Hand-over note: joint drive for walking robots and light arms

I spent yesterday with a team that builds four-legged robots and light arms. They need a self-contained rotary joint actuator: brushless motor, planetary gearing, output bearing and motor driver in one housing. Today they bolt separate parts together, and the joints come out too thick for the leg. They plan 1,500 a year.

**What it must do**
- 48 V supply. 18 N m rated at 140 rpm, 55 N m peak.
- The rated torque must last in indoor air up to 35 °C. Their bracket sheds heat at 2 K/W.
- Link loads at the output face: 1,300 N across the axis, 550 N along it.
- Endless rotation. A person must be able to push the leg back through the drive.
- Free play at the output: half a degree at most.

**Room and mass**
- Within Ø120 x 60 mm, without the harness plug.
- No more than 1.3 kg.

**What it fits**
- Bracket: Ø85 register, eight M4 screws and two Ø4 pins on a Ø78 circle.
- Link, on the same side as the bracket: six M5 screws and three Ø4 pins on a Ø40 circle, the pins midway between screws, and a Ø30 spigot 3 mm tall.
- Harness: one XT30(2+2) plug from the side, for supply and CAN bus.

**Where it works**
- Labs and warehouses: dry but dusty, with knocks.
- Their technicians want to change the electronics with the joint still bolted into the leg.

**Money**
- They will buy if our works cost stays under 230 euros at this volume. They accept a plain drive, but not a thick or heavy one.

Processes and suppliers are open.

---

The rated point is 18 N m at 140 rpm, or 264 W at the output. The rated torque holds 9 kg on a level 0.2 m lever. The 1,300 N side load and the 55 N m peak size the structure; the rated point sizes the heat path.

**Nine to one, inside the winding**

How much gearing does it need? I start from none. Take a motor with twice the stack I end up with and a gap a seventh larger, about what Ø120 x 60 holds. It gives some 2.3 times the torque per ampere, so without a 9:1 stage it needs nearly four times the current through almost twice the resistance. That is over 20 times the copper loss, more than 400 W. Two stages at 36:1 go the other way: the rotor's inertia felt at the output grows with the ratio squared, 16 times that of 9:1, and that leg is much harder to push back by hand. One stage it is.

A 12-tooth sun, 42-tooth planets and a fixed 96-tooth ring give 1 + 96/12 = 9. At module 0.6 the planets sit 16.2 mm from the axis. Three fit, with 28.1 mm between centres against a tip diameter of 25.8. Four would have 22.9 mm and collide.

At peak, each planet pin takes 55/(3 x 0.0162) = 1,130 N and each tooth mesh half of that, 566 N. The teeth are 13 mm wide. The 6 mm pins are pressed into the carrier, and a plate steadies their far ends with 0.03 mm of play. Even if the carrier alone held them, 7.1 mm from the load, they would bend to 1,130 x 7.1/21.2 = 380 MPa, easy for steel of 60 HRC, which yields above 1,500. Sun and planets are case-hardened 16MnCr5, hobbed and ground. The ring is 42CrMo4 at 30 HRC, broached and ground.

The ring gear is Ø62, so where does it go? In front of the winding it would push the gear stage 11.9 mm forward, and the length would be 65 mm. Inside a stator with a Ø66 bore it costs nothing, and the joint is 53.3 mm long before its guard goes on.

That bore calls for an outer rotor. An inner rotor could reach the same gap diameter if I used the full Ø120, but the end plates would have 28% more area, and weigh accordingly. The outer rotor does it in Ø106.

**Motor and heat**

The stator is Ø87 with 36 slots and 46 sheets of 0.35 mm. The rotor is a Ø95 steel ring with 42 magnets 2 mm thick, over a 0.5 mm gap. With 21 pole pairs at 1,260 rpm the field alternates at 441 Hz, hence the thin sheets.

I estimate 0.22 N m per ampere of phase peak. The motor's 2.1 N m, gear losses included, then takes 6.8 A rms; the peak takes about 21 A rms. The back-EMF at rated speed is 0.22/1.5 x 132 = 19 V, against 48/√3 = 28 V available, so 140 rpm is in reach. Twenty turns of 0.63 wire in two paths give 0.15 ohm a phase, so the copper loses 3 x 6.8² x 0.15 = 21 W cold. With hot copper, iron, gears and driver I count on 46 W, or 310 W from the supply: 6.5 A through a plug good for 15. Hot copper takes 29 of the 46 W and the gears 13; 4 are few for iron and driver, whose losses have to be worked out.

The case has about 0.025 m² of wall and back. At 12 W/m²K they shed 0.3 W/K, and the bracket sheds 0.5. That is a rise of 46/0.8 = 58 K, to about 93 °C at the case. Bare metal that hot burns the hand that pushes the leg, so a plastic guard stands about 5 mm off the case. Across that gap air passes 0.03/0.005 = 6 W/m²K and radiation about as much: 12 together, which is also roughly what a bare wall gives to the room. So the guard about halves what the case sheds, and the rise grows to 46/0.65 = 71 K, or about 106 °C at the case. The guard's outside then lies midway, near 70 °C: a hand can push there for a few seconds, but not rest for a minute. The guard can't cover the bracket, nor the front cap's shoulder beside it. Both get about as hot as the case and need a cover, still to be agreed with the robot's builders. The plug's bay stays open too, and must cool before fingers go in; the guard still needs a warning of its own heat and the bay's. On the case alone the joint would hold only about 10 N m bare, and less under the guard, so thermistors on winding and board cut the current back.

**One cap carries the joint**

The front cap has the Ø85 register and the bracket's threads, and it also holds the output bearing and the stator hub. The joint's loads never pass through the barrel. The 55 N m reaction crosses the hub flange at eight M3 screws on Ø76, 181 N each, beside a dowel.

The side load acts 7.3 mm in front of the output bearing's middle, a moment of 9.5 N m. Two thin ball bearings 7 mm wide would add 6 mm and use up the length before any spacer. One crossed roller bearing, 50 x 66 x 8, takes the moment and both thrusts. A screwed retainer clamps its outer ring and an M49 x 0.75 lock ring its inner one, so neither clamp depends on the bearing's exact width.

The carrier is the output itself: its front face takes the link. I make it of 7075-T6, since pins, threads and link pins all load it. The rotor runs in a 6901 in the hub and a 695 inside the carrier, preloaded by a wave spring.

**Three leads past a spinning can**

The leads leave the winding at the front, but the driver is at the rear and the rotor spins in between. Loose wires would have only 0.75 mm between the rotor and the barrel's rear collar. So the barrel has a slot between two screws, and a moulded duct in it carries three phase leads and the thermistor's pair in open grooves. They are laid in, not threaded, and end in plugs. No cable crosses the output joint, so it turns without end.

The board lies in the rear cap under its own lid. Its encoder chip faces a magnet in the rotor's end, and a soft pad takes the power stage's heat into the cap.

**What 1,500 a year and 230 euros decide**

Die-cast housing parts would need a tool each, and every bearing seat and spigot would still be turned. At this volume I turn and mill them from 6061-T6 and anodise the outside ones black. Duct and magnet comb are small and full of detail, so they earn moulds, in PBT-GF30. The guard is a drum of the same plastic, 1.5 mm thick; all its openings face its ends, so a plain two-part mould makes it. Sheets are stamped: 69,000 a year. Planet pins, needle bearings, shims and all other bearings are catalogue parts. The cost aim also strikes out a second encoder on the output.

**Putting it together**

The stack is bonded to the hub first, because the oven would spoil bearing grease. Rear bearing and ring gear follow. The rotor is lowered over the stator against the magnets' pull, with a guide sleeve on the sun, and a circlip holds it. The carrier with its planets goes into the front cap as a group, and the group onto the hub. Then come duct, barrel, rear cap, board, lid and guard. The guard is cut away at the harness plug, so that fingers reach it. For service, that plug comes out first, then three screws and the guard; four lid screws, two inner plugs and four board screws then free the driver with the joint still in the leg.

**Against the hand-over note**

- Size: Ø119 x 59.5 with the guard on fits.
- Mass: to be weighed with the guard on. I carry 1.11 kg as an estimate, 0.06 of it for the guard; a first sum of the pieces comes nearer 1.24. Both are under 1.3, the second by only 5%, so a full sum with the board's parts and grease must come first.
- 18 N m at 140 rpm: back-EMF and hot copper take 21 of 28 V, and the inductance's share is to be worked out; lasting torque on the 2 K/W bracket, under the guard, is to be tested. Whether board, seals and grease stand 106 °C must be settled first; if not, the losses must fall.
- 55 N m peak: pins are fine on paper; tooth stresses are to be worked out, gears and current tested.
- 1,300 N and 550 N: not shown yet. The bearing's static safety and life are to be worked out from its maker's ratings, then tested.
- Free play: 0.07 mm in each mesh gives 15 arc minutes at the output, and 0.02 mm in the needle bearings adds 4. The ring gear's press fit eases when hot, and the lugs that then hold it have 0.06 mm of play, about 6 more. That is 25 against 30 on paper, a thin margin: 0.024 mm at the planets for all tolerances. The teeth have none in the model yet and must get one; then the play is to be tested.
- Endless rotation: met.
- Pushing back by hand: to be tested, also with the phases shorted.
- Bracket and harness: met, by the Ø85 register, eight M4 and two Ø4 holes on Ø78, and the XT30(2+2) at the side.
- Link: pattern met, with six M5 and three Ø4 holes on Ø40. The Ø30 recess, 4 mm deep, and the pin holes still need a fit, H7.
- Driver change in place: met if the leg leaves the guard about 50 mm free behind it to come off, which the buyer has yet to confirm; the new board's encoder must then be calibrated.
- Dust: to be tested. Caps and lid close by tight spigots without gaskets. Fine dust would pass the 0.35 mm gap round the power socket, so a collar of foam tape on the socket fills it.
- Knocks: open. What a blow does to the guard's 1.5 mm wall, its three posts and the teeth is to be worked out and tried.
- Cost: not costed, so the 230 euros need quotes before release. Machined housings, catalogue bearings and pins, two small moulds and the single encoder serve it; the guard with its larger mould, the collar and the switches add to it.

Some weak spots remain. The encoder's reading repeats every 40° of the output, so the robot must home after a power loss. There is no brake, and the joint goes limp without power. There is no stop input either: the robot's contactor cuts the supply, and the bridges open when the bus falls silent. That could drop a leg or arm on someone, so switches that close without power must short the three phases when supply or bus fails. With copper at 120 °C, and so 0.21 ohm, 18 N m then turns the motor at (2/0.22 x 0.21)/(0.22/1.5) = 13 rad/s, and the output sinks at about 14 rpm. No gear member floats, so the planets share load only as well as the parts are made.

A slow, safe fall without power is missed, and holds up the release: the board in the model below doesn't have those switches. Their type, their room and cooling on the board, and what keeps them from closing onto live bridges have to be worked out. Then they must be tried with a loaded arm, also from 140 rpm, where the short drives the most current.

The sums and tests still open above come before release as well, among them:

1. 18 N m run at 35 °C under the guard, with the guard's own temperature taken.
2. Dust, with the collar in place.

design.py (build123d, millimetres) builds the pieces and their assembly, and ends with product, the parts list, where each made piece names the folder of its shop programs. Its other words: bodies: what moves as one, the first standing still; joins: how the copies of a body hold; joints: a tree, each at 0 in the pose drawn; flexible: thin and springy; couples: gears, screws, belts and cables; cables: drawn only; order: each copy with the way it comes from, and how far; show: about six seconds of the product at work; stands: false if it is held, hung or bolted down; mounted: what a wall, door or bench holds; planet: wheels on a carrier; part_of: the larger machine; in_place: wound, tied or threaded where it sits; yearly: how many are made in a year; spec: the ratings, loads, sizes and flows of such a product; drives: what moves each axis; tolerances: datums, sizes and fits that matter, by piece. Part 1 of 2:

FILE: design.py
"""Pancake joint actuator, 48 V: outer-rotor motor, 9:1 planetary stage in the stator's bore, driver board in the rear cap."""
from math import acos, cos, degrees, dist, hypot, pi, radians, sin, tan

from build123d import *


# Most pieces have the actuator's axis as their Z, with +Z toward the output; in the housing +X is toward the socket.

# ---------------------------------------------------------------- sizes
edge, seam, lead_in = 0.3, 0.15, 0.3  # chamfers
slip = 0.04  # a spigot is this much under its bore
pin_press, dowel_press, bearing_press, cup_press = 0.03, 0.015, 0.01, 0.012  # seats are this much under the bought part
pitch_of = {2: 0.4, 2.5: 0.45, 3: 0.5, 4: 0.7, 5: 0.8}  # ISO 261 coarse threads
clearance_of = {2.5: 2.9, 3: 3.4}  # ISO 273 medium holes
countersink_of = {2.5: 5.8, 3: 6.9}  # for ISO 10642 heads, which lie just under the face
head_sunk = 0.1
drill_point = 140
corner_r = 2.5  # inside corners of milled pockets
socket_angle = 18.7  # the socket points this far below the horizontal

# Barrel
outer_d, barrel_l = 106, 35
groove_count, groove_r, groove_pitch, groove_first, groove_depth = 6, 1, 2.4, 10.3, 0.35
barrel_bore, relief_d, collar_l = 96.5, 102.8, 8
rim_screw, rim_circle, rim_count = 2.5, 101, 8
rim_thread, rim_drill = 5.8, 6.7
notch_w, notch_depth = 6.5, 3
knurl_count, knurl_depth = 24, 0.08  # on the screws' heads
front_angles = [k * 360 / rim_count for k in range(rim_count)]
rear_angles = front_angles[1:]  # the socket's bay takes the place of one screw

# Way of the motor leads, between two rim screws: a moulded duct in an open slot of the barrel
lead_angle, lead_d, sensor_wire_d, lead_bend = 202.5, 1.5, 0.6, 4.7
lead_r, lead_pitch, lead_way_end, lead_way_w, lead_way_corner = 49.9, 2.3, 51, 13, 2.2
lead_offsets = [(k - 1.5) * lead_pitch for k in range(4)]  # W, V, U, thermistor
lead_starts = (-4.4, lead_offsets[1], 4.4)  # on three neighbouring coils
duct_w, duct_back, duct_corner, duct_bore, duct_floor_end, duct_play = 12, 50.8, 1.2, 96.6, 24.6, 0.2
groove_floor = lead_r - lead_d / 2
peg_d, peg_l, peg_pitch, peg_press, peg_hole_depth = 1.6, 2.5, 10.2, 0.1, 3
tongue_t, tongue_draft, tongue_corner = 1.2, 0.5, 1.6  # the tongue shuts the rear cap's window against the rotor

# Bearings: bore, outside, width
output_bore, output_od, output_w = 50, 66, 8  # crossed roller bearing CRBS 508
rear_bore, rear_od, rear_w = 12, 24, 6  # 6901
tip_bore, tip_od, tip_w = 5, 13, 4  # 695
pin_d, cup_od, cup_w, needle_play = 6, 10, 9, 0.02  # drawn cup needle bearing HK0609, in an N6 bore on an h6 pin
pin_l, pin_end, pin_depth, shim_od, shim_t = 24, 0.7, 7.8, 12, 0.5  # DIN 988 shims
spring_gap = 0.6
clamp_gap = 0.15  # a retainer bears on its bearing's ring alone, and stands this far off the floor
journal_press, tip_play = 0.006, 0.008  # the rotor's journal is k6; the sun's tip slides in its bearing

# Front cap, whose step is the mounting face and register, and the bearing retainer that is let into it
front_t, spigot_l = 4.5, 1.5
step_d, step_t = 85, 2
bearing_proud, lip_t, lip_bore, pilot_d, pilot_play, pad_h = 0.5, 1.5, 61.5, 70, 0.01, 2.5
front_groove = (84.4, 92.2, 3.5)  # inside, outside, depth
mount_screw, mount_circle, mount_thread, mount_drill = 4, 78, 6.5, 7.6  # blind
mount_dowel, mount_dowel_depth, mount_dowel_drill, mount_dowel_angles = 4, 5, 6, (123.75, 303.75)
small_screw, large_screw, hub_circle, counterbore_d, counterbore_depth = 2.5, 3, 76, 6, 3.3
retainer_d, retainer_bore, retainer_t, retainer_sunk, retainer_play = 68.2, 61, 1.9, 0.15, 0.1
retainer_circle, retainer_ear_d, retainer_fillet, retainer_thread, retainer_drill = 73, 7.6, 3.3, 4.8, 5.6
mount_angles = [a + 22.5 for a in front_angles]
hub_angles = [a + 12.5 for a in front_angles]
dowel_d, dowel_l, hub_dowel_angle, hub_dowel_depth = 3, 8, 33.75, 4

# Output: the carrier's own face, and round it the lock ring that clamps the output bearing's inner ring
lock_d, output_proud = 60, 1.8
lock_thread, lock_pitch, lock_sunk, skirt_d, skirt_relief = 49, 0.75, 0.1, 55, 0.3  # M49 x 0.75
lock_holes, lock_hole_d, lock_hole_depth, lock_hole_circle = 4, 2.5, 2, 54.5  # for a face spanner
journal_l, relief_w, relief_depth = 7.3, 1.1, 0.55  # the thread runs out in a relief
link_screw, link_circle, link_thread, link_drill = 5, 40, 8.5, 10
link_dowel, link_dowel_depth, link_dowel_drill = 4, 6, 7
link_recess_d, link_recess_depth = 30, 4
link_angles = [30 + 60 * k for k in range(6)]

# Planetary stage
module, pressure_angle, shift, thinning = 0.6, 20, 0.4, 0.035
tip_cut, ring_addendum = 0.05, 0.7  # short tips: the sun's land is over 0.4 module, and the ring stays off the planets' fillets
case_depth = 0.2 * module
sun_teeth, planet_teeth, ring_teeth, planet_count = 12, 42, 96, 3
ratio = 1 + ring_teeth / sun_teeth
orbit_r = module * (sun_teeth + planet_teeth) / 2
planet_angles = [k * 360 / planet_count for k in range(planet_count)]
post_angles = [a + 180 / planet_count for a in planet_angles]
planet_w, planet_play = 13, 0.2
planet_holes, planet_hole_d, planet_hole_circle = 8, 3.4, 16.4
ring_od, ring_w, ring_press, ring_nose_l, ring_nose_play, ring_ramp = 62, 13.5, 0.06, 3.8, 0.1, 0.5
lug_count, lug_r, lug_t, lug_fillet, lug_play = 6, 2.2, 5.2, 1.8, 0.03  # the lugs enter their seats 1.6 before the press grips
lug_rim_d, lug_seat_d, lug_seat_fillet, lug_lead_in = 61.8, 62.4, 2, 30  # lead-in in degrees
sun_shank, sun_pilot_l, sun_w, sun_collar_l, sun_press = 6, 4.2, 14.5, 0.5, 0.015
hex_af, hex_d, hex_l, hex_play, hex_gap = 5, 5.75, 6.8, 0.03, 0.3  # it carries the torque, and enters 2.3 before the pilot

# Planet carrier and its plate
carrier_d, carrier_shoulder = 54, 1.5
post_h = planet_w + 2 * shim_t + planet_play
post_inner_r, planet_room_r, post_w = 12.5, 13.5, 11
post_circle, post_thread, post_drill = 45, 8, 9
plate_t, plate_bore, plate_play, pin_room, vent_d = 3, 20, 0.03, 0.2, 2.5
plate_hole_depth = pin_l - pin_depth - post_h + pin_room

# Stator and its hub
slots, sheets, sheet_t = 36, 46, 0.35
stack_l = sheets * sheet_t
stator_od, stator_bore, yoke_d, bond_gap, key_flat = 87, 66, 70, 0.04, 0.6
tooth_w, shoe_t, slot_mouth = 2.6, 1, 1.8
coat_t, coat_bore, coat_d = 0.2, 69, 86.2  # epoxy on the core, under the winding
coil_t, coil_l, coil_start = 1.4, 6.8, 35.2
bead_d, bead_l = 1.4, 3
hub_flange_d, hub_flange_t, hub_room_d, hub_collar_d, hub_ear_d, hub_neck_d = 83, 4.5, 59.5, 73, 7, 68.6
hub_wall, hub_boss_d, hub_lip_t, hub_lip_bore, hub_skirt_bore = 1.8, 35, 1, 21, 62
keeper_d, keeper_t, keeper_lip, keeper_circle, keeper_angles = 38, 2, 1, 30.4, (30, 150, 270)  # the rear bearing's retainer

# Rotor
poles, magnet_t, magnet_l, magnet_span, air_gap = 42, 2, 16, 6.6, 0.5  # span in degrees
ring_bore = stator_od + 2 * (air_gap + magnet_t)
comb_d, comb_bore, comb_flats, finger_l, finger_play = 91.8, 88.2, 90.8, 3, 0.12  # play in degrees
rotor_od, rotor_press, rotor_overhang = 95, 0.07, 0.4
web_t, rim_flange_t, rim_bore, shoulder_d = 1.8, 0.8, 87, 14.5
spokes, spoke_w, window_inner, window_outer = 6, 9, 28, 78
nose_d, nose_l, target_d, target_t = 10, 1.5, 6, 2.5
circlip_groove_d, circlip_groove_w, circlip_t, circlip_od = 11.5, 1.1, 1, 15.4  # DIN 471, 12 mm

# Rear cap and lid
rear_t, lid_d, lid_proud, lid_sunk, lid_edge = 8, 85, 2, 1.3, 0.5
bay_depth, bay_w, bay_floor, bay_round = 6, 34, 45, 1.2
inner_bay_w, inner_bay_floor, bay_corner_r = 20.6, 33.5, 3.3
lid_skin, lid_room_d, lid_room_flat, lid_circle, boss_d = 1.8, 82.4, 29, 77, 7.5
lid_angles = [a + way * 37.5 for a in (90, 270) for way in (-1, 1)]
room_d, room_flat, floor_t, window_d = 72, 32, 1.2, 16
rear_pockets = [(90, 52), (270, 52), (32, 12), (328, 12)]  # middle and span in degrees
rear_pocket_r, rear_pocket_w, rear_pocket_depth = 41.7, 8.6, 6.7
lead_slot_start, lead_slot_depth = 34.5, 7  # the motor's plug passes through it

# Guard, a drum that keeps hands off the hot case
guard_d, guard_back_d, guard_t = 119, 118, 1.5  # outside at the front and at the back, for draft
guard_back, guard_front = 16.2, 37.5  # its ends, behind and before the barrel's rear face
guard_circle, guard_angles, guard_head_d = 98, (67.5, 157.5, 292.5), 5
guard_vents, guard_vent_w, guard_vent_from, guard_vent_to = 12, 4, 14, 40  # too narrow for a fingertip

# Driver board and thermal pad
board_d, board_flat, board_t, board_corner_r = 70, 31.3, 1.6, 4
board_screw, board_hole, board_circle, ear_w = 2, 2.2, 60, 5
board_angles = [45 + 90 * k for k in range(4)]  # on the board, whose -X points to the power stage
power_angle = 157.5
board_turn = power_angle - 180
wing_r, wing_from, wing_to, wing_corner_r, wing_room = 40.7, -15, 20.5, 2, 0.9  # the board's wing carries the motor's two sockets
pad_t, pad_gap, pad_from, pad_to, pad_w, land_from = 1, 0.8, 11, 25.5, 32, 10.5
joint_room_l, joint_room_w = 12.6, 6

# MR30 socket and plug for the phases, three pins 3.5 apart
motor_mouth, motor_w, motor_h, motor_l, motor_depth = (-33, 1.7), 11.5, 5, 9, 5
motor_pitch, motor_leg_at, motor_leg_hole, motor_plug_l, motor_key = 3.5, -13.2, 1.9, 7, 1.3
anchor_at, anchor_pitch, anchor_w, anchor_hole = -3.2, 13, 2, 1

# Pico-EZmate socket and plug for the thermistor, two pins 1.2 apart
sensor_mouth, sensor_w, sensor_h, sensor_l, sensor_wall, sensor_floor = (-28.3, 18.9), 4.2, 1.4, 4.5, 0.6, 0.3
sensor_pitch, sensor_plug_h, sensor_pin = 1.2, 1.55, (1.2, 0.3, 0.15)

# XT30(2+2) socket: two power pins 5 apart, two signal pins 2 apart
socket_w, socket_h, socket_l, socket_wall, socket_depth, socket_room = 14, 5.2, 11, 0.5, 7, 0.35
socket_collar_l = 2  # foam tape that fills the room round the socket
power_pins, power_pin_d, signal_pin_at, signal_pitch, signal_pin_d = (-0.7, 4.3), 2, -5.3, 2, 0.6
socket_web_at, pin_setback = -3.4, 1
power_leg_d, power_leg_at, signal_legs_at, leg_l = 1.6, -12.4, (-12, -14), 2.1

# Stations along the axis, from the barrel's rear face
cap_face_z = barrel_l + front_t
mount_z = cap_face_z + step_t
link_z = mount_z + output_proud
lock_z = cap_face_z + bearing_proud
retainer_z = mount_z - retainer_sunk - retainer_t
output_z = lock_z - output_w
carrier_z = output_z - carrier_shoulder
carrier_t = link_z - carrier_z
plate_z = carrier_z - post_h
planet_z = plate_z + shim_t + planet_play / 2
ring_z = plate_z + shim_t
hub_z = barrel_l - pad_h
rear_bearing_z, stack_z, rotor_z, sun_z = 5.8, 7.5, 2.5, 16
keeper_z = rear_bearing_z + rear_w + keeper_lip - keeper_t
tip_bearing_z = sun_z + sun_w + sun_collar_l
stack_middle = stack_z + stack_l / 2
magnet_z = stack_middle - magnet_l / 2
rotor_ring_z = rotor_z + rim_flange_t
rotor_ring_l = stack_z + stack_l + rotor_overhang - rotor_ring_z
lid_z = lid_sunk - rear_t
board_top_z = socket_h - rear_t
board_z = board_top_z + board_t
floor_z = spigot_l - floor_t
lead_slot_z = spigot_l - lead_slot_depth

DOWN, UP = (Align.CENTER, Align.CENTER, Align.MAX), (Align.CENTER, Align.CENTER, Align.MIN)


# ---------------------------------------------------------------- features
def polar(r, angle):
    return r * cos(radians(angle)), r * sin(radians(angle))


def on_circle(d, angles):
    return [polar(d / 2, a) for a in angles]


def turn_by(point, angle):
    (x, y), (c, s) = point, polar(1, angle)
    return x * c - y * s, x * s + y * c


def lathe_section(outside, inside):
    """Outer and inner contour as (radius, z), rear to front, from corners (diameter, z) or (diameter, z, chamfer)."""
    loop = [(p[0] / 2, p[1], p[2] if len(p) > 2 else 0) for p in outside + inside[::-1]]
    corners = []
    for k, (r, z, size) in enumerate(loop):
        sides = (loop[k - 1][:2], loop[(k + 1) % len(loop)][:2])
        corners.append([(r + (a - r) * size / dist((r, z), (a, b)), z + (b - z) * size / dist((r, z), (a, b))) for a, b in sides] if size else [(r, z)])
    return sum(corners[:len(outside)], []), sum(corners[len(outside):], [])[::-1]


def half_section(section):
    with BuildSketch(Plane.XZ) as sketch:
        Polygon(*section[0], *section[1][::-1], align=None)
    return sketch.sketch


def tube_section(bore, d, length, chamfer=0):
    return lathe_section([(d, 0, chamfer), (d, length, chamfer)], [(bore, 0, chamfer), (bore, length, chamfer)])


def face_at(z, places, rear=False):
    """Places for holes that enter the face at z, from the front or from the rear."""
    return Locations(*[Location((x, y, z), (180 * rear, 0, 0)) for x, y in places])


def bored(d, depth):
    Cylinder(d / 2, depth, align=DOWN, mode=Mode.SUBTRACT)


def drilled(d, depth):
    bored(d, depth)
    with Locations((0, 0, -depth)):
        Cone(0, d / 2, d / 2 / tan(radians(drill_point / 2)), align=DOWN, mode=Mode.SUBTRACT)


def tapped(d, thread, drill):
    bored(d, thread)
    drilled(d - pitch_of[d], drill)


def mouth(d, depth):
    Cone(d / 2, d / 2 + depth, depth, align=DOWN, mode=Mode.SUBTRACT)


def reamed(d, depth, drill):
    bored(d, depth)
    drilled(round(d - 0.2, 1), drill)
    mouth(d, lead_in)


def countersunk(d, depth):
    bored(clearance_of[d], depth)
    mouth(clearance_of[d], (countersink_of[d] - clearance_of[d]) / 2)


def pocket(sketch, z_from, z_to):
    extrude(Pos(0, 0, z_from) * sketch, abs(z_to - z_from), dir=(0, 0, 1 if z_to > z_from else -1), mode=Mode.SUBTRACT)


def corners_of(plan):
    """The vertices of a sketch in the making at which its outline kinks."""
    ends = [(e.position_at(t), e.tangent_at(t)) for e in plan.edges() for t in (0, 1)]
    ways = lambda v: [way for place, way in ends if (place - Vector(v)).length < 1e-4]
    return [v for v in plan.vertices() if abs(ways(v)[0].dot(ways(v)[1])) < 0.999]


def milled(plan):
    """What a cutter leaves of a pocket's outline."""
    return Sketch([Face(plan.faces().sort_by(SortBy.AREA)[-1].outer_wire().offset_2d(-corner_r).offset_2d(corner_r))])


def slot_plan(start, end, width, angle=0, radius=corner_r):
    """A rounded rectangle on the radial line at an angle, from one radius to another."""
    with BuildSketch() as plan:
        with PolarLocations((start + end) / 2, 1, angle):
            RectangleRounded(end - start, width, radius)
    return plan.sketch


def lobed_plan(d, places, lobe_d, radius):
    """A disc with round lobes, which blend into it."""
    with BuildSketch() as plan:
        Circle(d / 2)
        with Locations(*places):
            Circle(lobe_d / 2)
        fillet(corners_of(plan), radius)
    return plan.sketch


def notch_plan(angles):
    with BuildSketch() as plan:
        for angle in angles:
            with PolarLocations(rim_circle / 2 + notch_w / 2, 1, angle):
                SlotCenterToCenter(notch_w, notch_w)
    return plan.sketch


def flank(teeth, x, thinner, r_from, r_to):
    """(radius, half angle of the tooth) along an involute."""
    alpha, r = radians(pressure_angle), module * teeth / 2
    base, inv = r * cos(alpha), lambda a: tan(a) - a
    half = (module * (pi / 2 + 2 * x * tan(alpha)) - thinner) / (2 * r) + inv(alpha)
    start = max(base, r_from)
    return [(q, degrees(half - inv(acos(base / q)))) for q in (start + (r_to - start) * (k / 5) ** 1.5 for k in range(6))]


def gear_radii(teeth, x, inner=1.25, outer=1, cut=0):
    return module * (teeth / 2 + x - inner), module * (teeth / 2 + x + outer) - cut


def gear_plan(teeth, x, thinner, radii):
    """Involute teeth, the first on +X."""
    (root, tip), step = radii, 360 / teeth
    side = flank(teeth, x, thinner, root, tip)
    with BuildLine() as tooth:
        for way in (-1, 1):
            Spline(*[polar(r, way * half) for r, half in side])
            if side[0][0] > root:
                Line(polar(root, way * side[0][1]), polar(side[0][0], way * side[0][1]))
        ThreePointArc(polar(tip, -side[-1][1]), (tip, 0), polar(tip, side[-1][1]))
        ThreePointArc(polar(root, side[0][1]), polar(root, step / 2), polar(root, step - side[0][1]))
    return Face(Wire([e.rotate(Axis.Z, k * step) for k in range(teeth) for e in tooth.edges()]))


# ---------------------------------------------------------------- housing
barrel_section = lathe_section([(outer_d, 0, seam), (outer_d, barrel_l, seam)], [(barrel_bore, 0, lead_in), (barrel_bore, barrel_l, lead_in)])
groove_places = [groove_first + k * groove_pitch for k in range(groove_count)]


def duct_slot_plan():
    return slot_plan(barrel_bore / 2 - 2 * corner_r, lead_way_end, lead_way_w, lead_angle, lead_way_corner)


def make_barrel():
    with BuildPart() as barrel:
        revolve(half_section(barrel_section), Axis.Z)
        with BuildSketch(Plane.XZ):
            with Locations(*[(outer_d / 2 - groove_depth + groove_r, z) for z in groove_places]):
                Circle(groove_r)
        revolve(axis=Axis.Z, mode=Mode.SUBTRACT)
        with Locations((0, 0, barrel_l - collar_l)):  # thin between the threaded collars
            bored(relief_d, barrel_l - 2 * collar_l)
        with face_at(barrel_l, on_circle(rim_circle, front_angles)):
            tapped(rim_screw, rim_thread, rim_drill)
        with face_at(0, on_circle(rim_circle, rear_angles), rear=True):
            tapped(rim_screw, rim_thread, rim_drill)
        pocket(duct_slot_plan(), barrel_l, 0)  # it slides over the lead duct
    return barrel.part


cap_seat, cap_top, retainer_floor = output_z - barrel_l, front_t + step_t, retainer_z - clamp_gap - barrel_l
front_section = lathe_section(
    [(pilot_d - pilot_play, cap_seat - lip_t, lead_in), (pilot_d - pilot_play, -pad_h), (front_groove[0], -pad_h), (front_groove[0], -spigot_l),
     (barrel_bore - slip, -spigot_l, lead_in), (barrel_bore - slip, 0), (outer_d, 0, seam), (outer_d, front_t, edge), (step_d, front_t), (step_d, cap_top, edge)],
    [(lip_bore, cap_seat - lip_t), (lip_bore, cap_seat), (output_od, cap_seat), (output_od, retainer_floor, lead_in),
     (retainer_d - 1, retainer_floor), (retainer_d - 1, cap_top)])
hub_dowel = polar(hub_circle / 2, hub_dowel_angle)
retainer_screws = on_circle(retainer_circle, front_angles)
peg_places = [(groove_floor, way * peg_pitch / 2) for way in (-1, 1)]
peg_holes = [turn_by(p, lead_angle) for p in peg_places]


def retainer_plan(play=0):
    """The retainer's outline, with an ear for each screw; with play, its pocket in the cap."""
    return lobed_plan(retainer_d + 2 * play, retainer_screws, retainer_ear_d + 2 * play, retainer_fillet - play)


def front_groove_plan():
    with BuildSketch() as plan:
        Circle(front_groove[1] / 2)
        Circle(front_groove[0] / 2, mode=Mode.SUBTRACT)
    return plan.sketch


def make_front_cap():
    with BuildPart() as cap:
        revolve(half_section(front_section), Axis.Z)
        pocket(notch_plan(front_angles), front_t, front_t - notch_depth)
        pocket(front_groove_plan(), -spigot_l, front_groove[2] - spigot_l)
        pocket(retainer_plan(retainer_play), cap_top, retainer_floor)
        with face_at(front_t, on_circle(rim_circle, front_angles)):
            bored(clearance_of[rim_screw], front_t)
        with face_at(cap_top, on_circle(mount_circle, mount_angles)):
            tapped(mount_screw, mount_thread, mount_drill)
        with face_at(cap_top, on_circle(mount_circle, mount_dowel_angles)):
            reamed(mount_dowel, mount_dowel_depth, mount_dowel_drill)
        with face_at(retainer_floor, retainer_screws):
            tapped(small_screw, retainer_thread, retainer_drill)
        with face_at(cap_top, on_circle(hub_circle, hub_angles)):
            bored(clearance_of[large_screw], cap_top + pad_h)
            bored(counterbore_d, counterbore_depth)
        with face_at(-pad_h, [hub_dowel], rear=True):
            drilled(dowel_d + 0.1, hub_dowel_depth)
            mouth(dowel_d + 0.1, lead_in)
        with face_at(0, peg_holes, rear=True):
            drilled(peg_d - peg_press, peg_hole_depth)
    return cap.part


retainer_recess = lock_z - retainer_z
retainer_section = lathe_section(
    [(retainer_circle + retainer_ear_d + 0.6, 0), (retainer_circle + retainer_ear_d + 0.6, retainer_t)],
    [(output_od + 2 * retainer_play, 0, seam), (output_od + 2 * retainer_play, retainer_recess), (retainer_bore, retainer_recess), (retainer_bore, retainer_t, edge)])


def make_bearing_retainer():
    with BuildPart() as retainer:
        revolve(half_section(retainer_section), Axis.Z)
        extrude(retainer_plan(), retainer_t, dir=(0, 0, 1), mode=Mode.INTERSECT)
        with face_at(retainer_t, retainer_screws):
            countersunk(small_screw, retainer_t)
    return retainer.part


rear_section = lathe_section(
    [(outer_d, -rear_t, edge), (outer_d, 0, seam), (barrel_bore - slip, 0), (barrel_bore - slip, spigot_l, lead_in)],
    [(lid_d + 0.1, -rear_t, seam), (lid_d + 0.1, lid_z), (window_d, lid_z), (window_d, spigot_l)])
board_holes = on_circle(board_circle, [a + board_turn for a in board_angles])


def inner_bay_plan():
    return slot_plan(inner_bay_floor, outer_d / 2 + 2 * bay_corner_r, inner_bay_w, radius=bay_corner_r)


def bay_plan():
    """The stepped bay in which the plug is gripped; its mouth is rounded into the rim."""
    with BuildSketch() as body:
        Circle(outer_d / 2)
        add(slot_plan(bay_floor, outer_d / 2 + 2 * bay_corner_r, bay_w, radius=bay_corner_r), mode=Mode.SUBTRACT)
        add(inner_bay_plan(), mode=Mode.SUBTRACT)
        fillet([v for v in body.vertices() if abs(hypot(v.X, v.Y) - outer_d / 2) < 0.01 and v.X > 0 and v.Y != 0], bay_round)
    with BuildSketch() as plan:
        Circle(outer_d / 2 + 2 * bay_corner_r)
        add(body.sketch, mode=Mode.SUBTRACT)
        with Locations((outer_d / 2, 0)):
            Rectangle(outer_d / 2, bay_w + 4 * bay_round, mode=Mode.INTERSECT)
    return plan.sketch


def socket_window_plan():
    return slot_plan(room_flat - 2 * corner_r, inner_bay_floor + 2 * corner_r, socket_w + 2 * socket_room)


def room_plan(ears=False, land=False):
    """The board's room, which reaches round its wing to the leads' slot; lower down without the ears that the board stands on, and the land under the thermal pad."""
    with BuildSketch() as wing:
        Circle(wing_r + wing_room)
        with Locations(Rot(0, 0, power_angle) * Pos(0, wing_from - wing_room)):
            Rectangle(room_d, room_d, align=(Align.MIN, Align.MIN), mode=Mode.INTERSECT)
        with Locations(Rot(0, 0, lead_angle) * Pos(0, lead_way_w / 2 - 1)):
            Rectangle(room_d, room_d, align=(Align.MIN, Align.MAX), mode=Mode.INTERSECT)
    with BuildSketch() as plan:
        Circle(room_d / 2)
        add(wing.sketch)
        with Locations((room_flat, 0)):
            Rectangle(room_d, room_d, align=(Align.MIN, Align.CENTER), mode=Mode.SUBTRACT)
        if ears:
            with PolarLocations(board_circle / 2 + 2 * ear_w, len(board_angles), board_angles[0] + board_turn):
                SlotCenterToCenter(4 * ear_w, ear_w, mode=Mode.SUBTRACT)
        if land:
            with PolarLocations(land_from + room_d / 2, 1, power_angle):
                Rectangle(room_d, 2 * room_d, mode=Mode.SUBTRACT)
    return milled(plan)


def joint_room_plan():
    """Under the solder joints of the motor's socket."""
    with BuildSketch() as plan:
        with Locations(Rot(0, 0, power_angle) * Pos(-motor_mouth[0], motor_mouth[1] + motor_leg_at)):
            RectangleRounded(joint_room_l, joint_room_w, corner_r)
    return plan.sketch


def lead_slot_plan():
    return slot_plan(lead_slot_start, lead_way_end, lead_way_w, lead_angle)


def rear_pocket_plan():
    with BuildSketch() as plan:
        for middle, span in rear_pockets:
            SlotArc(Edge.make_three_point_arc(*[polar(rear_pocket_r, middle + k * span / 2) for k in (-1, 0, 1)]), rear_pocket_w)
    return plan.sketch


def make_rear_cap():
    with BuildPart() as cap:
        revolve(half_section(rear_section), Axis.Z)
        pocket(notch_plan(rear_angles), -rear_t, notch_depth - rear_t)
        pocket(bay_plan(), -rear_t, bay_depth - rear_t)
        pocket(socket_window_plan(), lid_z, board_top_z + socket_room)
        pocket(room_plan(), lid_z, board_z)
        pocket(room_plan(ears=True), board_z, board_z + pad_gap)
        pocket(room_plan(ears=True, land=True), board_z + pad_gap, floor_z)
        pocket(joint_room_plan(), board_z + pad_gap, floor_z)
        pocket(lead_slot_plan(), spigot_l, lead_slot_z)
        pocket(rear_pocket_plan(), spigot_l, spigot_l - rear_pocket_depth)
        with face_at(-rear_t, on_circle(rim_circle, rear_angles), rear=True):
            bored(clearance_of[rim_screw], rear_t)
        with face_at(-rear_t, on_circle(guard_circle, guard_angles), rear=True):
            tapped(rim_screw, rim_thread, rim_drill)
        with face_at(lid_z, on_circle(lid_circle, lid_angles), rear=True):
            tapped(small_screw, rim_thread, rim_drill)
        with face_at(spigot_l, board_holes):
            bored(board_screw, spigot_l - board_z)
    return cap.part


lid_t = lid_sunk + lid_proud
lid_section = lathe_section([(lid_d, -lid_t, lid_edge), (lid_d, 0, lead_in)], [(0, -lid_t), (0, 0)])


def lid_room_plan():
    with BuildSketch() as plan:
        Circle(lid_room_d / 2)
        with Locations((lid_room_flat, 0)):
            Rectangle(lid_d, lid_d, align=(Align.MIN, Align.CENTER), mode=Mode.SUBTRACT)
        with Locations(*on_circle(lid_circle, lid_angles)):
            Circle(boss_d / 2, mode=Mode.SUBTRACT)
    return milled(plan)


def make_lid():
    with BuildPart() as lid:
        revolve(half_section(lid_section), Axis.Z)
        pocket(inner_bay_plan(), 0, -lid_t)
        pocket(lid_room_plan(), 0, lid_skin - lid_t)
        pocket(socket_window_plan(), 0, -lid_sunk - socket_room)
        with face_at(-lid_t, on_circle(lid_circle, lid_angles), rear=True):
            countersunk(small_screw, lid_t)
    return lid.part


guard_section = lathe_section(
    [(guard_back_d, -guard_back, 1), (guard_d, guard_front)],
    [(0, -guard_back), (0, guard_t - guard_back), (guard_back_d - 2 * guard_t, guard_t - guard_back), (guard_d - 2 * guard_t, guard_front)])


def guard_vent_plan():
    with BuildSketch() as plan:
        with PolarLocations((guard_vent_from + guard_vent_to) / 2, guard_vents):
            SlotCenterToCenter(guard_vent_to - guard_vent_from - guard_vent_w, guard_vent_w)
    return plan.sketch


def make_guard():
    """It stands on the rear cap by three hollow posts, in which the screws' heads lie out of reach; air enters at its front."""
    with BuildPart() as guard:
        revolve(half_section(guard_section), Axis.Z)
        with face_at(-rear_t, on_circle(guard_circle, guard_angles)):
            Cylinder(boss_d / 2, guard_back - rear_t - guard_t / 2, align=DOWN)
        with face_at(-guard_back, on_circle(guard_circle, guard_angles), rear=True):
            bored(clearance_of[rim_screw], guard_back - rear_t)
            bored(guard_head_d, guard_back - rear_t - guard_t)
        pocket(guard_vent_plan(), -guard_back, guard_t - guard_back)
        pocket(slot_plan(bay_floor, guard_d / 2 + 2 * bay_corner_r, bay_w, radius=bay_corner_r), -guard_back, bay_depth - rear_t)  # for the harness plug
    return guard.part


# ---------------------------------------------------------------- output
lock_t = link_z - lock_sunk - lock_z
lock_section = lathe_section([(skirt_d, 0), (skirt_d, skirt_relief), (lock_d, skirt_relief), (lock_d, lock_t, edge)], [(lock_thread, 0), (lock_thread, lock_t)])
lock_hole_places = on_circle(lock_hole_circle, [k * 360 / lock_holes for k in range(lock_holes)])


def make_lock_ring():
    """It is screwed down on the bearing's inner ring, whatever its width, and lies just under the face that the link is bolted to."""
    with BuildPart() as ring:
        revolve(half_section(lock_section), Axis.Z)
        with face_at(lock_t, lock_hole_places):
            drilled(lock_hole_d, lock_hole_depth)
    return ring.part


tip_seat, journal_end, link_floor = tip_bearing_z + tip_w + spring_gap - carrier_z, carrier_shoulder + journal_l, carrier_t - link_recess_depth
carrier_section = lathe_section(
    [(carrier_d, -post_h, edge), (carrier_d, carrier_shoulder), (output_bore, carrier_shoulder), (output_bore, journal_end, lead_in), (lock_thread, journal_end), (lock_thread, carrier_t, 0.5)],
    [(2 * post_inner_r, -post_h), (2 * post_inner_r, 0), (tip_od, 0, lead_in), (tip_od, tip_seat), (0, tip_seat), (0, link_floor), (link_recess_d, link_floor), (link_recess_d, carrier_t, lead_in)])
planet_places = on_circle(2 * orbit_r, planet_angles)


def planet_room_plan():
    """The room between two posts for the planet on +X, open to the outside."""
    half = 180 / planet_count
    apex = post_w / 2 / sin(radians(half))
    x, y = polar(carrier_d / 2 + 6, half)
    with BuildSketch() as plan:
        Polygon((apex, 0), (apex + x, -y), (carrier_d, -y), (carrier_d, y), (apex + x, y), align=None)
        Circle(carrier_d / 2 + 8, mode=Mode.INTERSECT)
        with Locations((orbit_r, 0)):
            Circle(planet_room_r)
    return plan.sketch


def make_planet_carrier():
    with BuildPart() as carrier:
        revolve(half_section(carrier_section), Axis.Z)
        for angle in planet_angles:
            pocket(Rot(0, 0, angle) * planet_room_plan(), -post_h, 0)
        with BuildSketch(Plane.XZ):
            with Locations((lock_thread / 2 - relief_depth, journal_end)):
                Rectangle(2 * relief_depth, relief_w, align=Align.MIN)
        revolve(axis=Axis.Z, mode=Mode.SUBTRACT)
        with face_at(0, planet_places, rear=True):  # the pins stop on the flat floors
            bored(pin_d - pin_press, pin_depth - 0.5)
            bored(pin_d - 0.2, pin_depth)
            mouth(pin_d - pin_press, lead_in)
        with face_at(-post_h, on_circle(post_circle, post_angles), rear=True):
            tapped(large_screw, post_thread, post_drill)
        with face_at(carrier_t, on_circle(link_circle, link_angles)):
            tapped(link_screw, link_thread, link_drill)
        with face_at(carrier_t, on_circle(link_circle, post_angles)):
            reamed(link_dowel, link_dowel_depth, link_dowel_drill)
    return carrier.part


plate_section = lathe_section([(carrier_d, -plate_t, edge), (carrier_d, 0, edge)], [(plate_bore, -plate_t, edge), (plate_bore, 0, edge)])


def make_carrier_plate():
    with BuildPart() as plate:
        revolve(half_section(plate_section), Axis.Z)
        with face_at(0, planet_places):  # the flat floors keep the pins from walking out
            bored(pin_d + plate_play, plate_hole_depth - 0.5)
            bored(pin_d - 0.2, plate_hole_depth)
            bored(vent_d, plate_t)
            mouth(pin_d + plate_play, lead_in)
        with face_at(-plate_t, on_circle(post_circle, post_angles), rear=True):
            countersunk(large_screw, plate_t)
    return plate.part


# ---------------------------------------------------------------- gears
sun_radii, planet_radii = gear_radii(sun_teeth, shift, cut=tip_cut), gear_radii(planet_teeth, -shift, cut=tip_cut)
ring_radii = gear_radii(ring_teeth, -shift, inner=ring_addendum, outer=1.25)
sun_tip_end, sun_shank_l = sun_w + sun_collar_l + tip_w, sun_pilot_l + hex_l
sun_section = lathe_section(
    [(hex_d, -sun_shank_l, 0.5), (hex_d, -sun_pilot_l), (sun_shank + sun_press, -sun_pilot_l + lead_in), (sun_shank + sun_press, 0), (2 * sun_radii[1], 0, edge), (2 * sun_radii[1], sun_w, edge),
     (sun_shank, sun_w), (sun_shank, sun_w + sun_collar_l), (tip_bore - tip_play, sun_w + sun_collar_l), (tip_bore - tip_play, sun_tip_end, lead_in)],
    [(0, -sun_shank_l), (0, sun_tip_end)])


def hex_plan(play=0):
    with BuildSketch() as plan:
        RegularPolygon((hex_af + play) / 2, 6, major_radius=False)
    return plan.sketch


def make_sun_gear():
    with BuildPart() as sun:
        revolve(half_section(sun_section), Axis.Z)
        with BuildSketch():
            Circle(sun_radii[1] + module)
            add(gear_plan(sun_teeth, shift, thinning, (sun_radii[0], sun_radii[1] + tip_cut)), mode=Mode.SUBTRACT)
        extrude(amount=sun_w, mode=Mode.SUBTRACT)
        with BuildSketch(Plane.XY.offset(-sun_shank_l)):
            Circle(sun_shank)
            add(hex_plan(), mode=Mode.SUBTRACT)
        extrude(amount=hex_l, mode=Mode.SUBTRACT)
    return sun.part


planet_section = lathe_section([(2 * planet_radii[1], 0, edge), (2 * planet_radii[1], planet_w, edge)], [(cup_od - cup_press, 0, lead_in), (cup_od - cup_press, planet_w, lead_in)])
planet_hole_places = on_circle(planet_hole_circle, [k * 360 / planet_holes for k in range(planet_holes)])


def make_planet_gear():
    with BuildPart() as planet:
        revolve(half_section(planet_section), Axis.Z)
        with BuildSketch():
            Circle(planet_radii[1] + module)
            add(gear_plan(planet_teeth, -shift, thinning, (planet_radii[0], planet_radii[1] + tip_cut)), mode=Mode.SUBTRACT)
        extrude(amount=planet_w, mode=Mode.SUBTRACT)
        with face_at(planet_w, planet_hole_places):
            bored(planet_hole_d, planet_w)
    return planet.part


ring_section = lathe_section(
    [(ring_od - ring_nose_play, 0, lead_in), (ring_od - ring_nose_play, ring_nose_l), (ring_od + ring_press, ring_nose_l + ring_ramp), (ring_od + ring_press, ring_w - lug_t)],
    [(0, 0), (0, ring_w - lug_t)])
lug_places = on_circle(ring_od, [k * 360 / lug_count for k in range(lug_count)])


def lug_plan():
    """The ring gear's rim with the lugs that take its torque."""
    return lobed_plan(lug_rim_d, lug_places, 2 * lug_r, lug_fillet)


def lug_seat_plan():
    return lobed_plan(lug_seat_d, lug_places, 2 * (lug_r + lug_play), lug_seat_fillet)


def ring_bore_plan():
    return Rot(0, 0, 180 / ring_teeth) * gear_plan(ring_teeth, -shift, -thinning, ring_radii)


def make_ring_gear():
    with BuildPart() as ring:
        revolve(half_section(ring_section), Axis.Z)
        extrude(Pos(0, 0, ring_w - lug_t) * lug_plan(), lug_t, dir=(0, 0, 1))
        pocket(ring_bore_plan(), 0, ring_w)
    return ring.part


# ---------------------------------------------------------------- motor
hub_seat, hub_end = stack_z + stack_l - hub_z, stack_z - 0.2 - hub_z
hub_floor, hub_pilot, hub_ring_seat = keeper_z - clamp_gap - hub_z, carrier_z - 0.1 - hub_z, ring_z - hub_z
hub_bearing_seat = rear_bearing_z - hub_z
hub_section = lathe_section(
    [(hub_boss_d, hub_bearing_seat - hub_lip_t, edge), (hub_boss_d, hub_end), (stator_bore - bond_gap, hub_end, lead_in), (stator_bore - bond_gap, hub_seat),
     (hub_neck_d, hub_seat), (hub_neck_d, -hub_flange_t), (hub_flange_d, -hub_flange_t), (hub_flange_d, 0)],
    [(hub_lip_bore, hub_bearing_seat - hub_lip_t), (hub_lip_bore, hub_bearing_seat), (rear_od - bearing_press, hub_bearing_seat), (rear_od - bearing_press, hub_floor, lead_in), (hub_room_d, hub_floor),
     (hub_room_d, hub_ring_seat), (ring_od, hub_ring_seat), (ring_od, hub_pilot), (pilot_d, hub_pilot), (pilot_d, 0, lead_in)])
lug_seat_floor = hub_ring_seat + ring_w - lug_t - 0.3
flat_r = stator_bore / 2 - key_flat
keeper_screws = on_circle(keeper_circle, keeper_angles)


def hub_recess_plan():
    with BuildSketch() as plan:
        Circle(hub_skirt_bore / 2)
        Circle(hub_boss_d / 2, mode=Mode.SUBTRACT)
    return plan.sketch


def hub_scallop_plan():
    """What is cut from the flange, leaving an ear for each screw and the dowel."""
    with BuildSketch() as plan:
        Circle(hub_flange_d / 2 + 8)
        add(lobed_plan(hub_collar_d, on_circle(hub_circle, hub_angles + [hub_dowel_angle]), hub_ear_d, corner_r), mode=Mode.SUBTRACT)
    return plan.sketch


def make_stator_hub():
    with BuildPart() as hub:
        revolve(half_section(hub_section), Axis.Z)
        pocket(hub_recess_plan(), hub_end, hub_floor - hub_wall)
        pocket(hub_scallop_plan(), 0, -hub_flange_t)
        pocket(lug_seat_plan(), hub_pilot, lug_seat_floor)
        ledge = hub.faces().filter_by(Plane.XY).filter_by(lambda f: abs(f.center().Z - hub_pilot) < 0.001)[0]
        chamfer(ledge.inner_wires()[0].edges(), lead_in, lead_in / tan(radians(lug_lead_in)), reference=ledge)
        pocket(slot_plan(flat_r - bond_gap / 2, yoke_d, stator_bore / 2, lead_angle), hub_end, hub_seat)  # the flat that keys the stack
        with face_at(0, on_circle(hub_circle, hub_angles)):
            bored(large_screw, hub_flange_t)
        with face_at(0, [hub_dowel]):
            bored(dowel_d - dowel_press, hub_flange_t)
            mouth(dowel_d - dowel_press, lead_in)
        with face_at(hub_floor, keeper_screws):
            bored(small_screw, hub_floor - hub_bearing_seat + hub_lip_t)
    return hub.part


keeper_section = lathe_section(
    [(keeper_d, 0, seam), (keeper_d, keeper_t, edge)],
    [(rear_od + 2 * retainer_play, 0, seam), (rear_od + 2 * retainer_play, keeper_t - keeper_lip), (hub_lip_bore, keeper_t - keeper_lip), (hub_lip_bore, keeper_t, edge)])


def make_rear_retainer():
    """It clamps the outer ring of the rotor's bearing against the hub's lip."""
    with BuildPart() as retainer:
        revolve(half_section(keeper_section), Axis.Z)
        with face_at(keeper_t, keeper_screws):
            countersunk(small_screw, keeper_t)
    return retainer.part


def slot_corners():
    """One winding slot, about +X, from its mouth round to its mouth."""
    half = 180 / slots
    beside_tooth = lambda r: turn_by(((r**2 - tooth_w**2 / 4) ** 0.5, -tooth_w / 2), half)
    shoe_r = stator_od / 2 - shoe_t
    side = [(stator_od / 2 + 1, slot_mouth / 2), (shoe_r + 0.3, slot_mouth / 2), beside_tooth(shoe_r - 0.2), beside_tooth(yoke_d / 2)]
    return side + [(x, -y) for x, y in side[::-1]]


def slotted_plan(d, grown=0):
    """A disc with the winding slots, whose walls have grown by a coat."""
    with BuildSketch() as slot:
        Polygon(*slot_corners(), align=None)
        if grown:
            offset(amount=-grown, kind=Kind.INTERSECTION)
    with BuildSketch() as plan:
        Circle(d / 2)
        with PolarLocations(0, slots, 180 / slots):
            add(slot.sketch, mode=Mode.SUBTRACT)
    return plan.sketch


def make_stator_lamination():
    with BuildPart() as lamination:
        extrude(slotted_plan(stator_od), sheet_t, dir=(0, 0, 1))
        with BuildSketch():
            Circle(stator_bore / 2)
            with Locations((flat_r, 0)):
                Rectangle(stator_bore, stator_bore, align=(Align.MIN, Align.CENTER), mode=Mode.SUBTRACT)
        extrude(amount=sheet_t, mode=Mode.SUBTRACT)
    return lamination.part


def make_core_insulation():
    """The epoxy skin in the slots and on both ends of the stack; bore, seat and the faces of the shoes are masked."""
    with BuildPart() as coat:
        extrude(Pos(0, 0, -coat_t) * slotted_plan(coat_d, coat_t), stack_l + 2 * coat_t, dir=(0, 0, 1))
        pocket(slotted_plan(stator_od), 0, stack_l)
        with Locations((0, 0, stack_l + coat_t)):
            bored(coat_bore, stack_l + 2 * coat_t)
    return coat.part


def make_coil():
    """20 turns of 0.63 wire, in two layers, round one coated tooth, which lies along X."""
    w, h = tooth_w + 2 * coat_t, stack_l + 2 * coat_t
    with BuildPart() as coil:
        with BuildSketch(Plane.YZ):
            RectangleRounded(w + 2 * coil_t, h + 2 * coil_t, coil_t + coat_t)
            Rectangle(w, h, mode=Mode.SUBTRACT)
        extrude(amount=coil_l)
    return coil.part


def make_thermistor():
    with BuildPart() as bead:
        Box(bead_l, bead_d, bead_d, align=UP)
        fillet(bead.edges().group_by(Axis.Z)[-1], bead_d / 3)
    return bead.part


rotor_shoulder, rotor_boss_end = rear_bearing_z - rotor_z, sun_z - rotor_z
circlip_at, target_floor, pilot_floor = rotor_shoulder + rear_w, target_t - nose_l, rotor_boss_end - sun_pilot_l - hex_gap
rotor_hub_section = lathe_section(
    [(nose_d, -nose_l, edge), (nose_d, 0), (rotor_od, 0, seam), (rotor_od, rim_flange_t), (ring_bore + rotor_press, rim_flange_t), (ring_bore + rotor_press, rotor_shoulder, lead_in),
     (rear_bore + journal_press, rotor_shoulder), (rear_bore + journal_press, rotor_boss_end, 0.5)],
    [(target_d + 0.1, -nose_l), (target_d + 0.1, target_floor), (hex_af, target_floor), (hex_af, pilot_floor), (sun_shank, pilot_floor), (sun_shank, rotor_boss_end, lead_in)])


def rotor_dish_plan():
    with BuildSketch() as plan:
        Circle(rim_bore / 2)
        Circle(shoulder_d / 2, mode=Mode.SUBTRACT)
    return plan.sketch


def rotor_window_plan():
    with BuildSketch() as plan:
        Circle(window_outer / 2)
        Circle(window_inner / 2, mode=Mode.SUBTRACT)
        with PolarLocations(window_outer / 4, spokes, 180 / spokes):
            Rectangle(window_outer / 2 + 2, spoke_w, mode=Mode.SUBTRACT)
        fillet(plan.vertices(), corner_r)
    return plan.sketch


def make_rotor_hub():
    with BuildPart() as hub:
        revolve(half_section(rotor_hub_section), Axis.Z)
        pocket(rotor_dish_plan(), rotor_shoulder, web_t)
        pocket(rotor_window_plan(), web_t, 0)
        with BuildSketch(Plane.XZ):
            with Locations((circlip_groove_d / 2, circlip_at)):
                Rectangle(1, circlip_groove_w, align=Align.MIN)
        revolve(axis=Axis.Z, mode=Mode.SUBTRACT)
        pocket(hex_plan(hex_play), pilot_floor, target_floor)
    return hub.part


rotor_ring_section = lathe_section([(rotor_od, 0, seam), (rotor_od, rotor_ring_l, seam)], [(ring_bore, 0, lead_in), (ring_bore, rotor_ring_l, seam)])


def make_rotor_ring():
    with BuildPart() as ring:
        revolve(half_section(rotor_ring_section), Axis.Z)
    return ring.part


comb_t = magnet_z - rear_bearing_z


def make_magnet_comb():
    """It lies on the rotor hub's rim; the magnets stand on its ring, each between two fingers."""
    span = 360 / poles - magnet_span - finger_play
    with BuildPart() as comb:
        revolve(half_section(tube_section(comb_bore, comb_d, comb_t + finger_l)), Axis.Z)
        with BuildSketch(Plane.XY.offset(comb_t)):
            with PolarLocations(0, poles, -finger_play / 2):
                Polygon(*[polar(r, a) for r, a in ((comb_bore / 2 - 1, 0), (rotor_od / 2, 0), (rotor_od / 2, 360 / poles - span), (comb_bore / 2 - 1, 360 / poles - span))], align=None)
        extrude(amount=finger_l, mode=Mode.SUBTRACT)
        Box(comb_flats, rotor_od, comb_t + finger_l, align=UP, mode=Mode.INTERSECT)  # two flats keep the gates' scars off the rotor ring
    return comb.part


def make_magnet():
    with BuildPart() as magnet:
        with BuildSketch(Plane.XZ):
            with Locations((ring_bore / 2 - magnet_t, 0)):
                Rectangle(magnet_t - bond_gap / 2, magnet_l, align=Align.MIN)
        revolve(axis=Axis.Z, revolution_arc=magnet_span)
    return magnet.part


# ---------------------------------------------------------------- electrics
def board_plan():
    with BuildSketch() as wing:
        Circle(wing_r)
        with Locations((0, wing_from)):
            Rectangle(board_d, wing_to - wing_from, align=(Align.MAX, Align.MIN), mode=Mode.INTERSECT)
    with BuildSketch() as plan:
        Circle(board_d / 2)
        with PolarLocations(board_flat + board_d / 2, 1, board_turn):
            Rectangle(board_d, board_d, mode=Mode.SUBTRACT)
        fillet(corners_of(plan), board_corner_r)
        add(wing.sketch)
        fillet(corners_of(plan), wing_corner_r)
    return plan.sketch


socket_place = Location((*polar(inner_bay_floor, board_turn), board_t), (0, 0, board_turn))  # on the board
power_legs = [(power_leg_at, -v) for v in power_pins]
signal_legs = [(at, -signal_pin_at) for at in signal_legs_at]
on_board = lambda p: turn_by((inner_bay_floor + p[0], p[1]), board_turn)
motor_place, sensor_place = (Location((*mouth_at, board_t), (0, 0, 90)) for mouth_at in (motor_mouth, sensor_mouth))
motor_pins = [k * motor_pitch for k in (1, 0, -1)]  # W, V, U
motor_legs = [(motor_mouth[0] - v, motor_mouth[1] + motor_leg_at) for v in motor_pins]
anchor_legs = [(motor_mouth[0] + way * anchor_pitch / 2, motor_mouth[1] + anchor_at) for way in (-1, 1)]


def make_driver_board():
    with BuildPart() as board:
        extrude(board_plan(), board_t, dir=(0, 0, 1))
        with face_at(board_t, on_circle(board_circle, board_angles)):
            bored(board_hole, board_t)
        for d, legs in ((power_leg_d, power_legs), (signal_pin_d, signal_legs)):
            with face_at(board_t, map(on_board, legs)):
                bored(d + 0.25, board_t)
        for d, legs in ((motor_leg_hole, motor_legs), (anchor_hole, anchor_legs)):
            with face_at(board_t, legs):
                bored(d, board_t)
    return board.part


def make_socket():
    """Its mouth lies at x = 0 and faces +X; it stands on z = 0."""
    inner_h, web = socket_h - 2 * socket_wall, -socket_web_at
    power_w = socket_w / 2 + web - 1.5 * socket_wall
    with BuildPart() as socket:
        Box(socket_l, socket_w, socket_h, align=(Align.MAX, Align.CENTER, Align.MIN))
        with BuildSketch(Plane.YZ) as mouths:
            with Locations((socket_wall - socket_w / 2, socket_h / 2)):
                Rectangle(power_w, inner_h, align=(Align.MIN, Align.CENTER))
            fillet(mouths.vertices().group_by(Axis.X)[-1], inner_h / 2 - 0.3)
            with Locations((web + socket_wall / 2, socket_h / 2)):
                Rectangle(socket_w / 2 - web - socket_wall, inner_h, align=(Align.MIN, Align.CENTER))
        extrude(amount=-socket_depth, mode=Mode.SUBTRACT)
        with Locations((0, -sum(power_pins) / 2, socket_wall)):  # the rib that keys the plug
            Box(socket_depth, 0.6, 0.6, align=(Align.MAX, Align.CENTER, Align.MIN))
        with BuildSketch(Plane.YZ):
            with Locations(*[(-v, socket_h / 2) for v in power_pins]):
                Circle(power_pin_d / 2)
            with Locations(*[(-signal_pin_at, socket_h / 2 + way * signal_pitch / 2) for way in (-1, 1)]):
                Circle(signal_pin_d / 2)
        extrude(amount=-socket_l, mode=Mode.SUBTRACT)
    return socket.part


def make_socket_collar():
    """Foam tape wound round the socket's mouth, as cap and lid squeeze it."""
    with BuildPart() as collar:
        with BuildSketch(Plane.YZ):
            with Locations((0, socket_h / 2)):
                Rectangle(socket_w + 2 * socket_room, socket_h + 2 * socket_room)
                Rectangle(socket_w, socket_h, mode=Mode.SUBTRACT)
        extrude(amount=-socket_collar_l)
    return collar.part


def make_contact(d, leg_d, leg_at, height, slit=0):
    """A socket pin along X at a height over the board, with its solder leg."""
    with BuildPart() as pin:
        with BuildSketch(Plane.YZ.offset(-pin_setback)):
            with Locations((0, height)):
                Circle(d / 2)
        extrude(amount=leg_at + pin_setback - d / 2)
        fillet(pin.edges().sort_by(Axis.X)[-1], d / 3)
        if slit:
            with Locations((-pin_setback, 0, height)):
                Box(socket_depth, slit, d, mode=Mode.SUBTRACT)
                Box(socket_depth, d, slit, mode=Mode.SUBTRACT)
        with Locations((leg_at, 0, -leg_l)):
            Cylinder(leg_d * 0.49, leg_l + height, align=UP)
    return pin.part


def motor_nose_plan():
    """The plug's nose and the socket's mouth, in the plane x = 0; two cut corners key them."""
    with BuildSketch(Plane.YZ) as plan:
        with Locations((0, motor_h / 2)):
            Rectangle(motor_w - 2 * socket_wall, motor_h - 2 * socket_wall)
        chamfer(plan.vertices().group_by(Axis.X)[-1], motor_key)
    return plan.sketch


def motor_pin_plan():
    with BuildSketch(Plane.YZ) as plan:
        with Locations(*[(v, motor_h / 2) for v in motor_pins]):
            Circle(power_pin_d / 2)
    return plan.sketch


def make_motor_socket():
    """Its mouth lies at x = 0 and faces +X; it stands on z = 0."""
    with BuildPart() as socket:
        Box(motor_l, motor_w, motor_h, align=(Align.MAX, Align.CENTER, Align.MIN))
        with BuildSketch():
            with Locations((anchor_at, 0)):
                SlotCenterToCenter(anchor_pitch, anchor_w, rotation=90)
        extrude(amount=motor_h / 2)
        with face_at(0, [(anchor_at, way * anchor_pitch / 2) for way in (-1, 1)]):
            Cylinder(0.4 * anchor_hole, leg_l, align=DOWN)
        extrude(motor_nose_plan(), motor_depth, dir=(-1, 0, 0), mode=Mode.SUBTRACT)
        extrude(motor_pin_plan(), motor_l, dir=(-1, 0, 0), mode=Mode.SUBTRACT)
    return socket.part


def make_motor_plug():
    with BuildPart() as plug:
        Box(motor_plug_l, motor_w, motor_h, align=(Align.MIN, Align.CENTER, Align.MIN))
        chamfer(plug.edges().filter_by(Axis.X), socket_wall)
        extrude(motor_nose_plan(), motor_depth - 0.2, dir=(-1, 0, 0))
        extrude(motor_pin_plan(), motor_depth, dir=(-1, 0, 0), mode=Mode.SUBTRACT)
    return plug.part


def sensor_plug_plan():
    """The plug is pressed in from above; its shoulders key it, and take the pull of the wires, which leave toward +X."""
    with BuildSketch() as plan:
        with Locations((-sensor_wall, 0)):
            Rectangle(sensor_l - 2 * sensor_wall, sensor_w - 2 * sensor_wall, align=(Align.MAX, Align.CENTER))
        Rectangle(sensor_l / 2, sensor_w - 3 * sensor_wall, align=(Align.MAX, Align.CENTER))
    return plan.sketch


sensor_pin_places = [(-sensor_l, way * sensor_pitch / 2) for way in (-1, 1)]


def make_sensor_socket():
    with BuildPart() as socket:
        Box(sensor_l, sensor_w, sensor_h, align=(Align.MAX, Align.CENTER, Align.MIN))
        pocket(sensor_plug_plan(), sensor_h, sensor_floor)
        with face_at(0, sensor_pin_places):
            Box(*sensor_pin, align=UP, mode=Mode.SUBTRACT)
    return socket.part


def make_sensor_pin():
    with BuildPart() as pin:
        Box(*sensor_pin, align=UP)
    return pin.part


def make_sensor_plug():
    with BuildPart() as plug:
        extrude(Pos(0, 0, sensor_floor) * sensor_plug_plan(), sensor_plug_h - sensor_floor, dir=(0, 0, 1))
    return plug.part


def make_thermal_pad():
    with BuildPart() as pad:
        with BuildSketch():
            RectangleRounded(pad_to - pad_from, pad_w, corner_r)
        extrude(amount=pad_t)
    return pad.part


duct_start, tongue_z = lead_slot_z + duct_play, spigot_l - tongue_t

def duct_grooves():
    """The room for the leads: a groove for each, and an open way at both ends where they bend inward."""
    open_w = lead_offsets[-1] - lead_offsets[0] + lead_d
    with BuildPart() as room:
        with Locations(*[(groove_floor, v, duct_start) for v in lead_offsets]):
            Box(duct_w, lead_d, barrel_l - duct_start, align=(Align.MIN, Align.CENTER, Align.MIN))
        for start, end in ((duct_start, tongue_z), (duct_floor_end, barrel_l)):
            with Locations((lead_r, 0, start)):
                Box(duct_w, open_w, end - start, align=UP)
    return room.part


def make_lead_duct():
    """It lies along +X from the axis: its floor between the leads and the rotor, its pegs in the front cap, its tongue in the rear cap's slot."""
    with BuildPart() as duct:
        with BuildSketch(Plane.XY.offset(duct_start)) as section:
            with Locations((duct_back, 0)):
                Rectangle(duct_w, duct_w, align=(Align.MAX, Align.CENTER))
            chamfer(section.vertices().group_by(Axis.X)[-1], duct_corner)
            Circle(duct_bore / 2, mode=Mode.SUBTRACT)
        extrude(amount=barrel_l - duct_start)
        with BuildSketch(Plane.YZ.offset(duct_bore / 2)):
            with Locations((0, tongue_z + tongue_t / 2)):
                Rectangle(duct_w, tongue_t)
        extrude(amount=lead_slot_start + duct_play - duct_bore / 2, taper=tongue_draft)
        chamfer(duct.faces().sort_by(Axis.X)[0].edges().filter_by(Axis.Z), tongue_corner)
        add(duct_grooves(), mode=Mode.SUBTRACT)
        with face_at(barrel_l, peg_places):
            Cylinder(peg_d / 2, peg_l, align=UP)
        chamfer(duct.edges().group_by(Axis.Z)[-1], lead_in)
    return duct.part


# ---------------------------------------------------------------- standard parts
def make_ring(bore, d, width, chamfer=0):
    with BuildPart() as ring:
        revolve(half_section(tube_section(bore, d, width, chamfer)), Axis.Z)
    return ring.part


def make_pin(d, length, end):
    with BuildPart() as pin:
        Cylinder(d / 2, length, align=UP)
        chamfer(pin.edges().filter_by(GeomType.CIRCLE), end)
    return pin.part


def make_circlip():
    with BuildPart() as clip:
        with BuildSketch():
            Circle(circlip_od / 2)
            Circle(circlip_groove_d / 2, mode=Mode.SUBTRACT)
            Rectangle(circlip_od, 2, align=(Align.MIN, Align.CENTER), mode=Mode.SUBTRACT)
        extrude(amount=circlip_t)
    return clip.part


def make_cap_screw(d, length):
    """ISO 4762, with a straight knurl."""
    head, key = {2: (3.8, 1.5), 2.5: (4.5, 2), 3: (5.5, 2.5)}[d]
    with BuildPart() as screw:
        revolve(half_section(lathe_section([(d, -length, 0.12 * d), (d, 0), (head, 0), (head, d, 0.08 * d)], [(0, -length), (0, d)])), Axis.Z)
        with BuildSketch(Plane.XY.offset(d)):
            RegularPolygon(key / 2, 6, major_radius=False)
        extrude(amount=-0.55 * d, mode=Mode.SUBTRACT)
        with BuildSketch(Plane.XY.offset(d)):
            with PolarLocations(head / 2 + knurl_depth, knurl_count):
                RegularPolygon(2 * knurl_depth, 4)
        extrude(amount=-0.85 * d, mode=Mode.SUBTRACT)
    return screw.part


def make_flat_screw(d, length):
    """ISO 10642."""
    head, key = 2.24 * d, {2.5: 1.5, 3: 2}[d]
    with BuildPart() as screw:
        revolve(half_section(lathe_section([(d, -length, 0.1 * d), (d, (d - head) / 2), (head, 0)], [(0, -length), (0, 0)])), Axis.Z)
        with BuildSketch():
            RegularPolygon(key / 2, 6, major_radius=False)
        extrude(amount=-0.44 * d, mode=Mode.SUBTRACT)
    return screw.part


# ---------------------------------------------------------------- assembly
AXIS = Plane(origin=(0, 0, guard_d / 2), x_dir=(0, -1, 0), z_dir=(1, 0, 0)).location * Rot(0, 0, socket_angle)


def at(z, place=(0, 0), turn=0, rear=False):
    """A place at station z; with rear, the piece's Z points away from the output."""
    return AXIS * Pos(*place, z) * Rot(0, 0, turn) * Rot(180 * rear, 0, 0)


def point(z, place=(0, 0)):
    return [round(v, 3) for v in at(z, place).position]


tooth_angles = [lead_angle + k * 360 / slots for k in range(slots)]
coil_end = stack_z + stack_l + coat_t + coil_t
WAY, BOARD = at(0, turn=lead_angle), at(board_z, turn=board_turn, rear=True)
BEAD = at(coil_end, polar(coil_start + coil_l - bead_l / 2, tooth_angles[2]), tooth_angles[2])
SOCKET, MOTOR_SOCKET, SENSOR_SOCKET = BOARD * socket_place, BOARD * motor_place, BOARD * sensor_place

if __name__ == "__main__":
    lamination, coil, magnet, planet = make_stator_lamination(), make_coil(), make_magnet(), make_planet_gear()
    planet_pin, shim = make_pin(pin_d, pin_l, pin_end), make_ring(pin_d + 0.05, shim_od, shim_t)
    needle_bearing = make_ring(pin_d + needle_play, cup_od, cup_w, lead_in)
    power_pin = make_contact(power_pin_d, power_leg_d, power_leg_at, socket_h / 2, slit=0.25)
    motor_pin, sensor_contact = make_contact(power_pin_d, power_leg_d, motor_leg_at, motor_h / 2), make_sensor_pin()
    front_screw, rear_screw = make_cap_screw(rim_screw, 6), make_cap_screw(rim_screw, 10)
    short_screw, hub_screw = make_cap_screw(board_screw, 4), make_cap_screw(large_screw, 10)
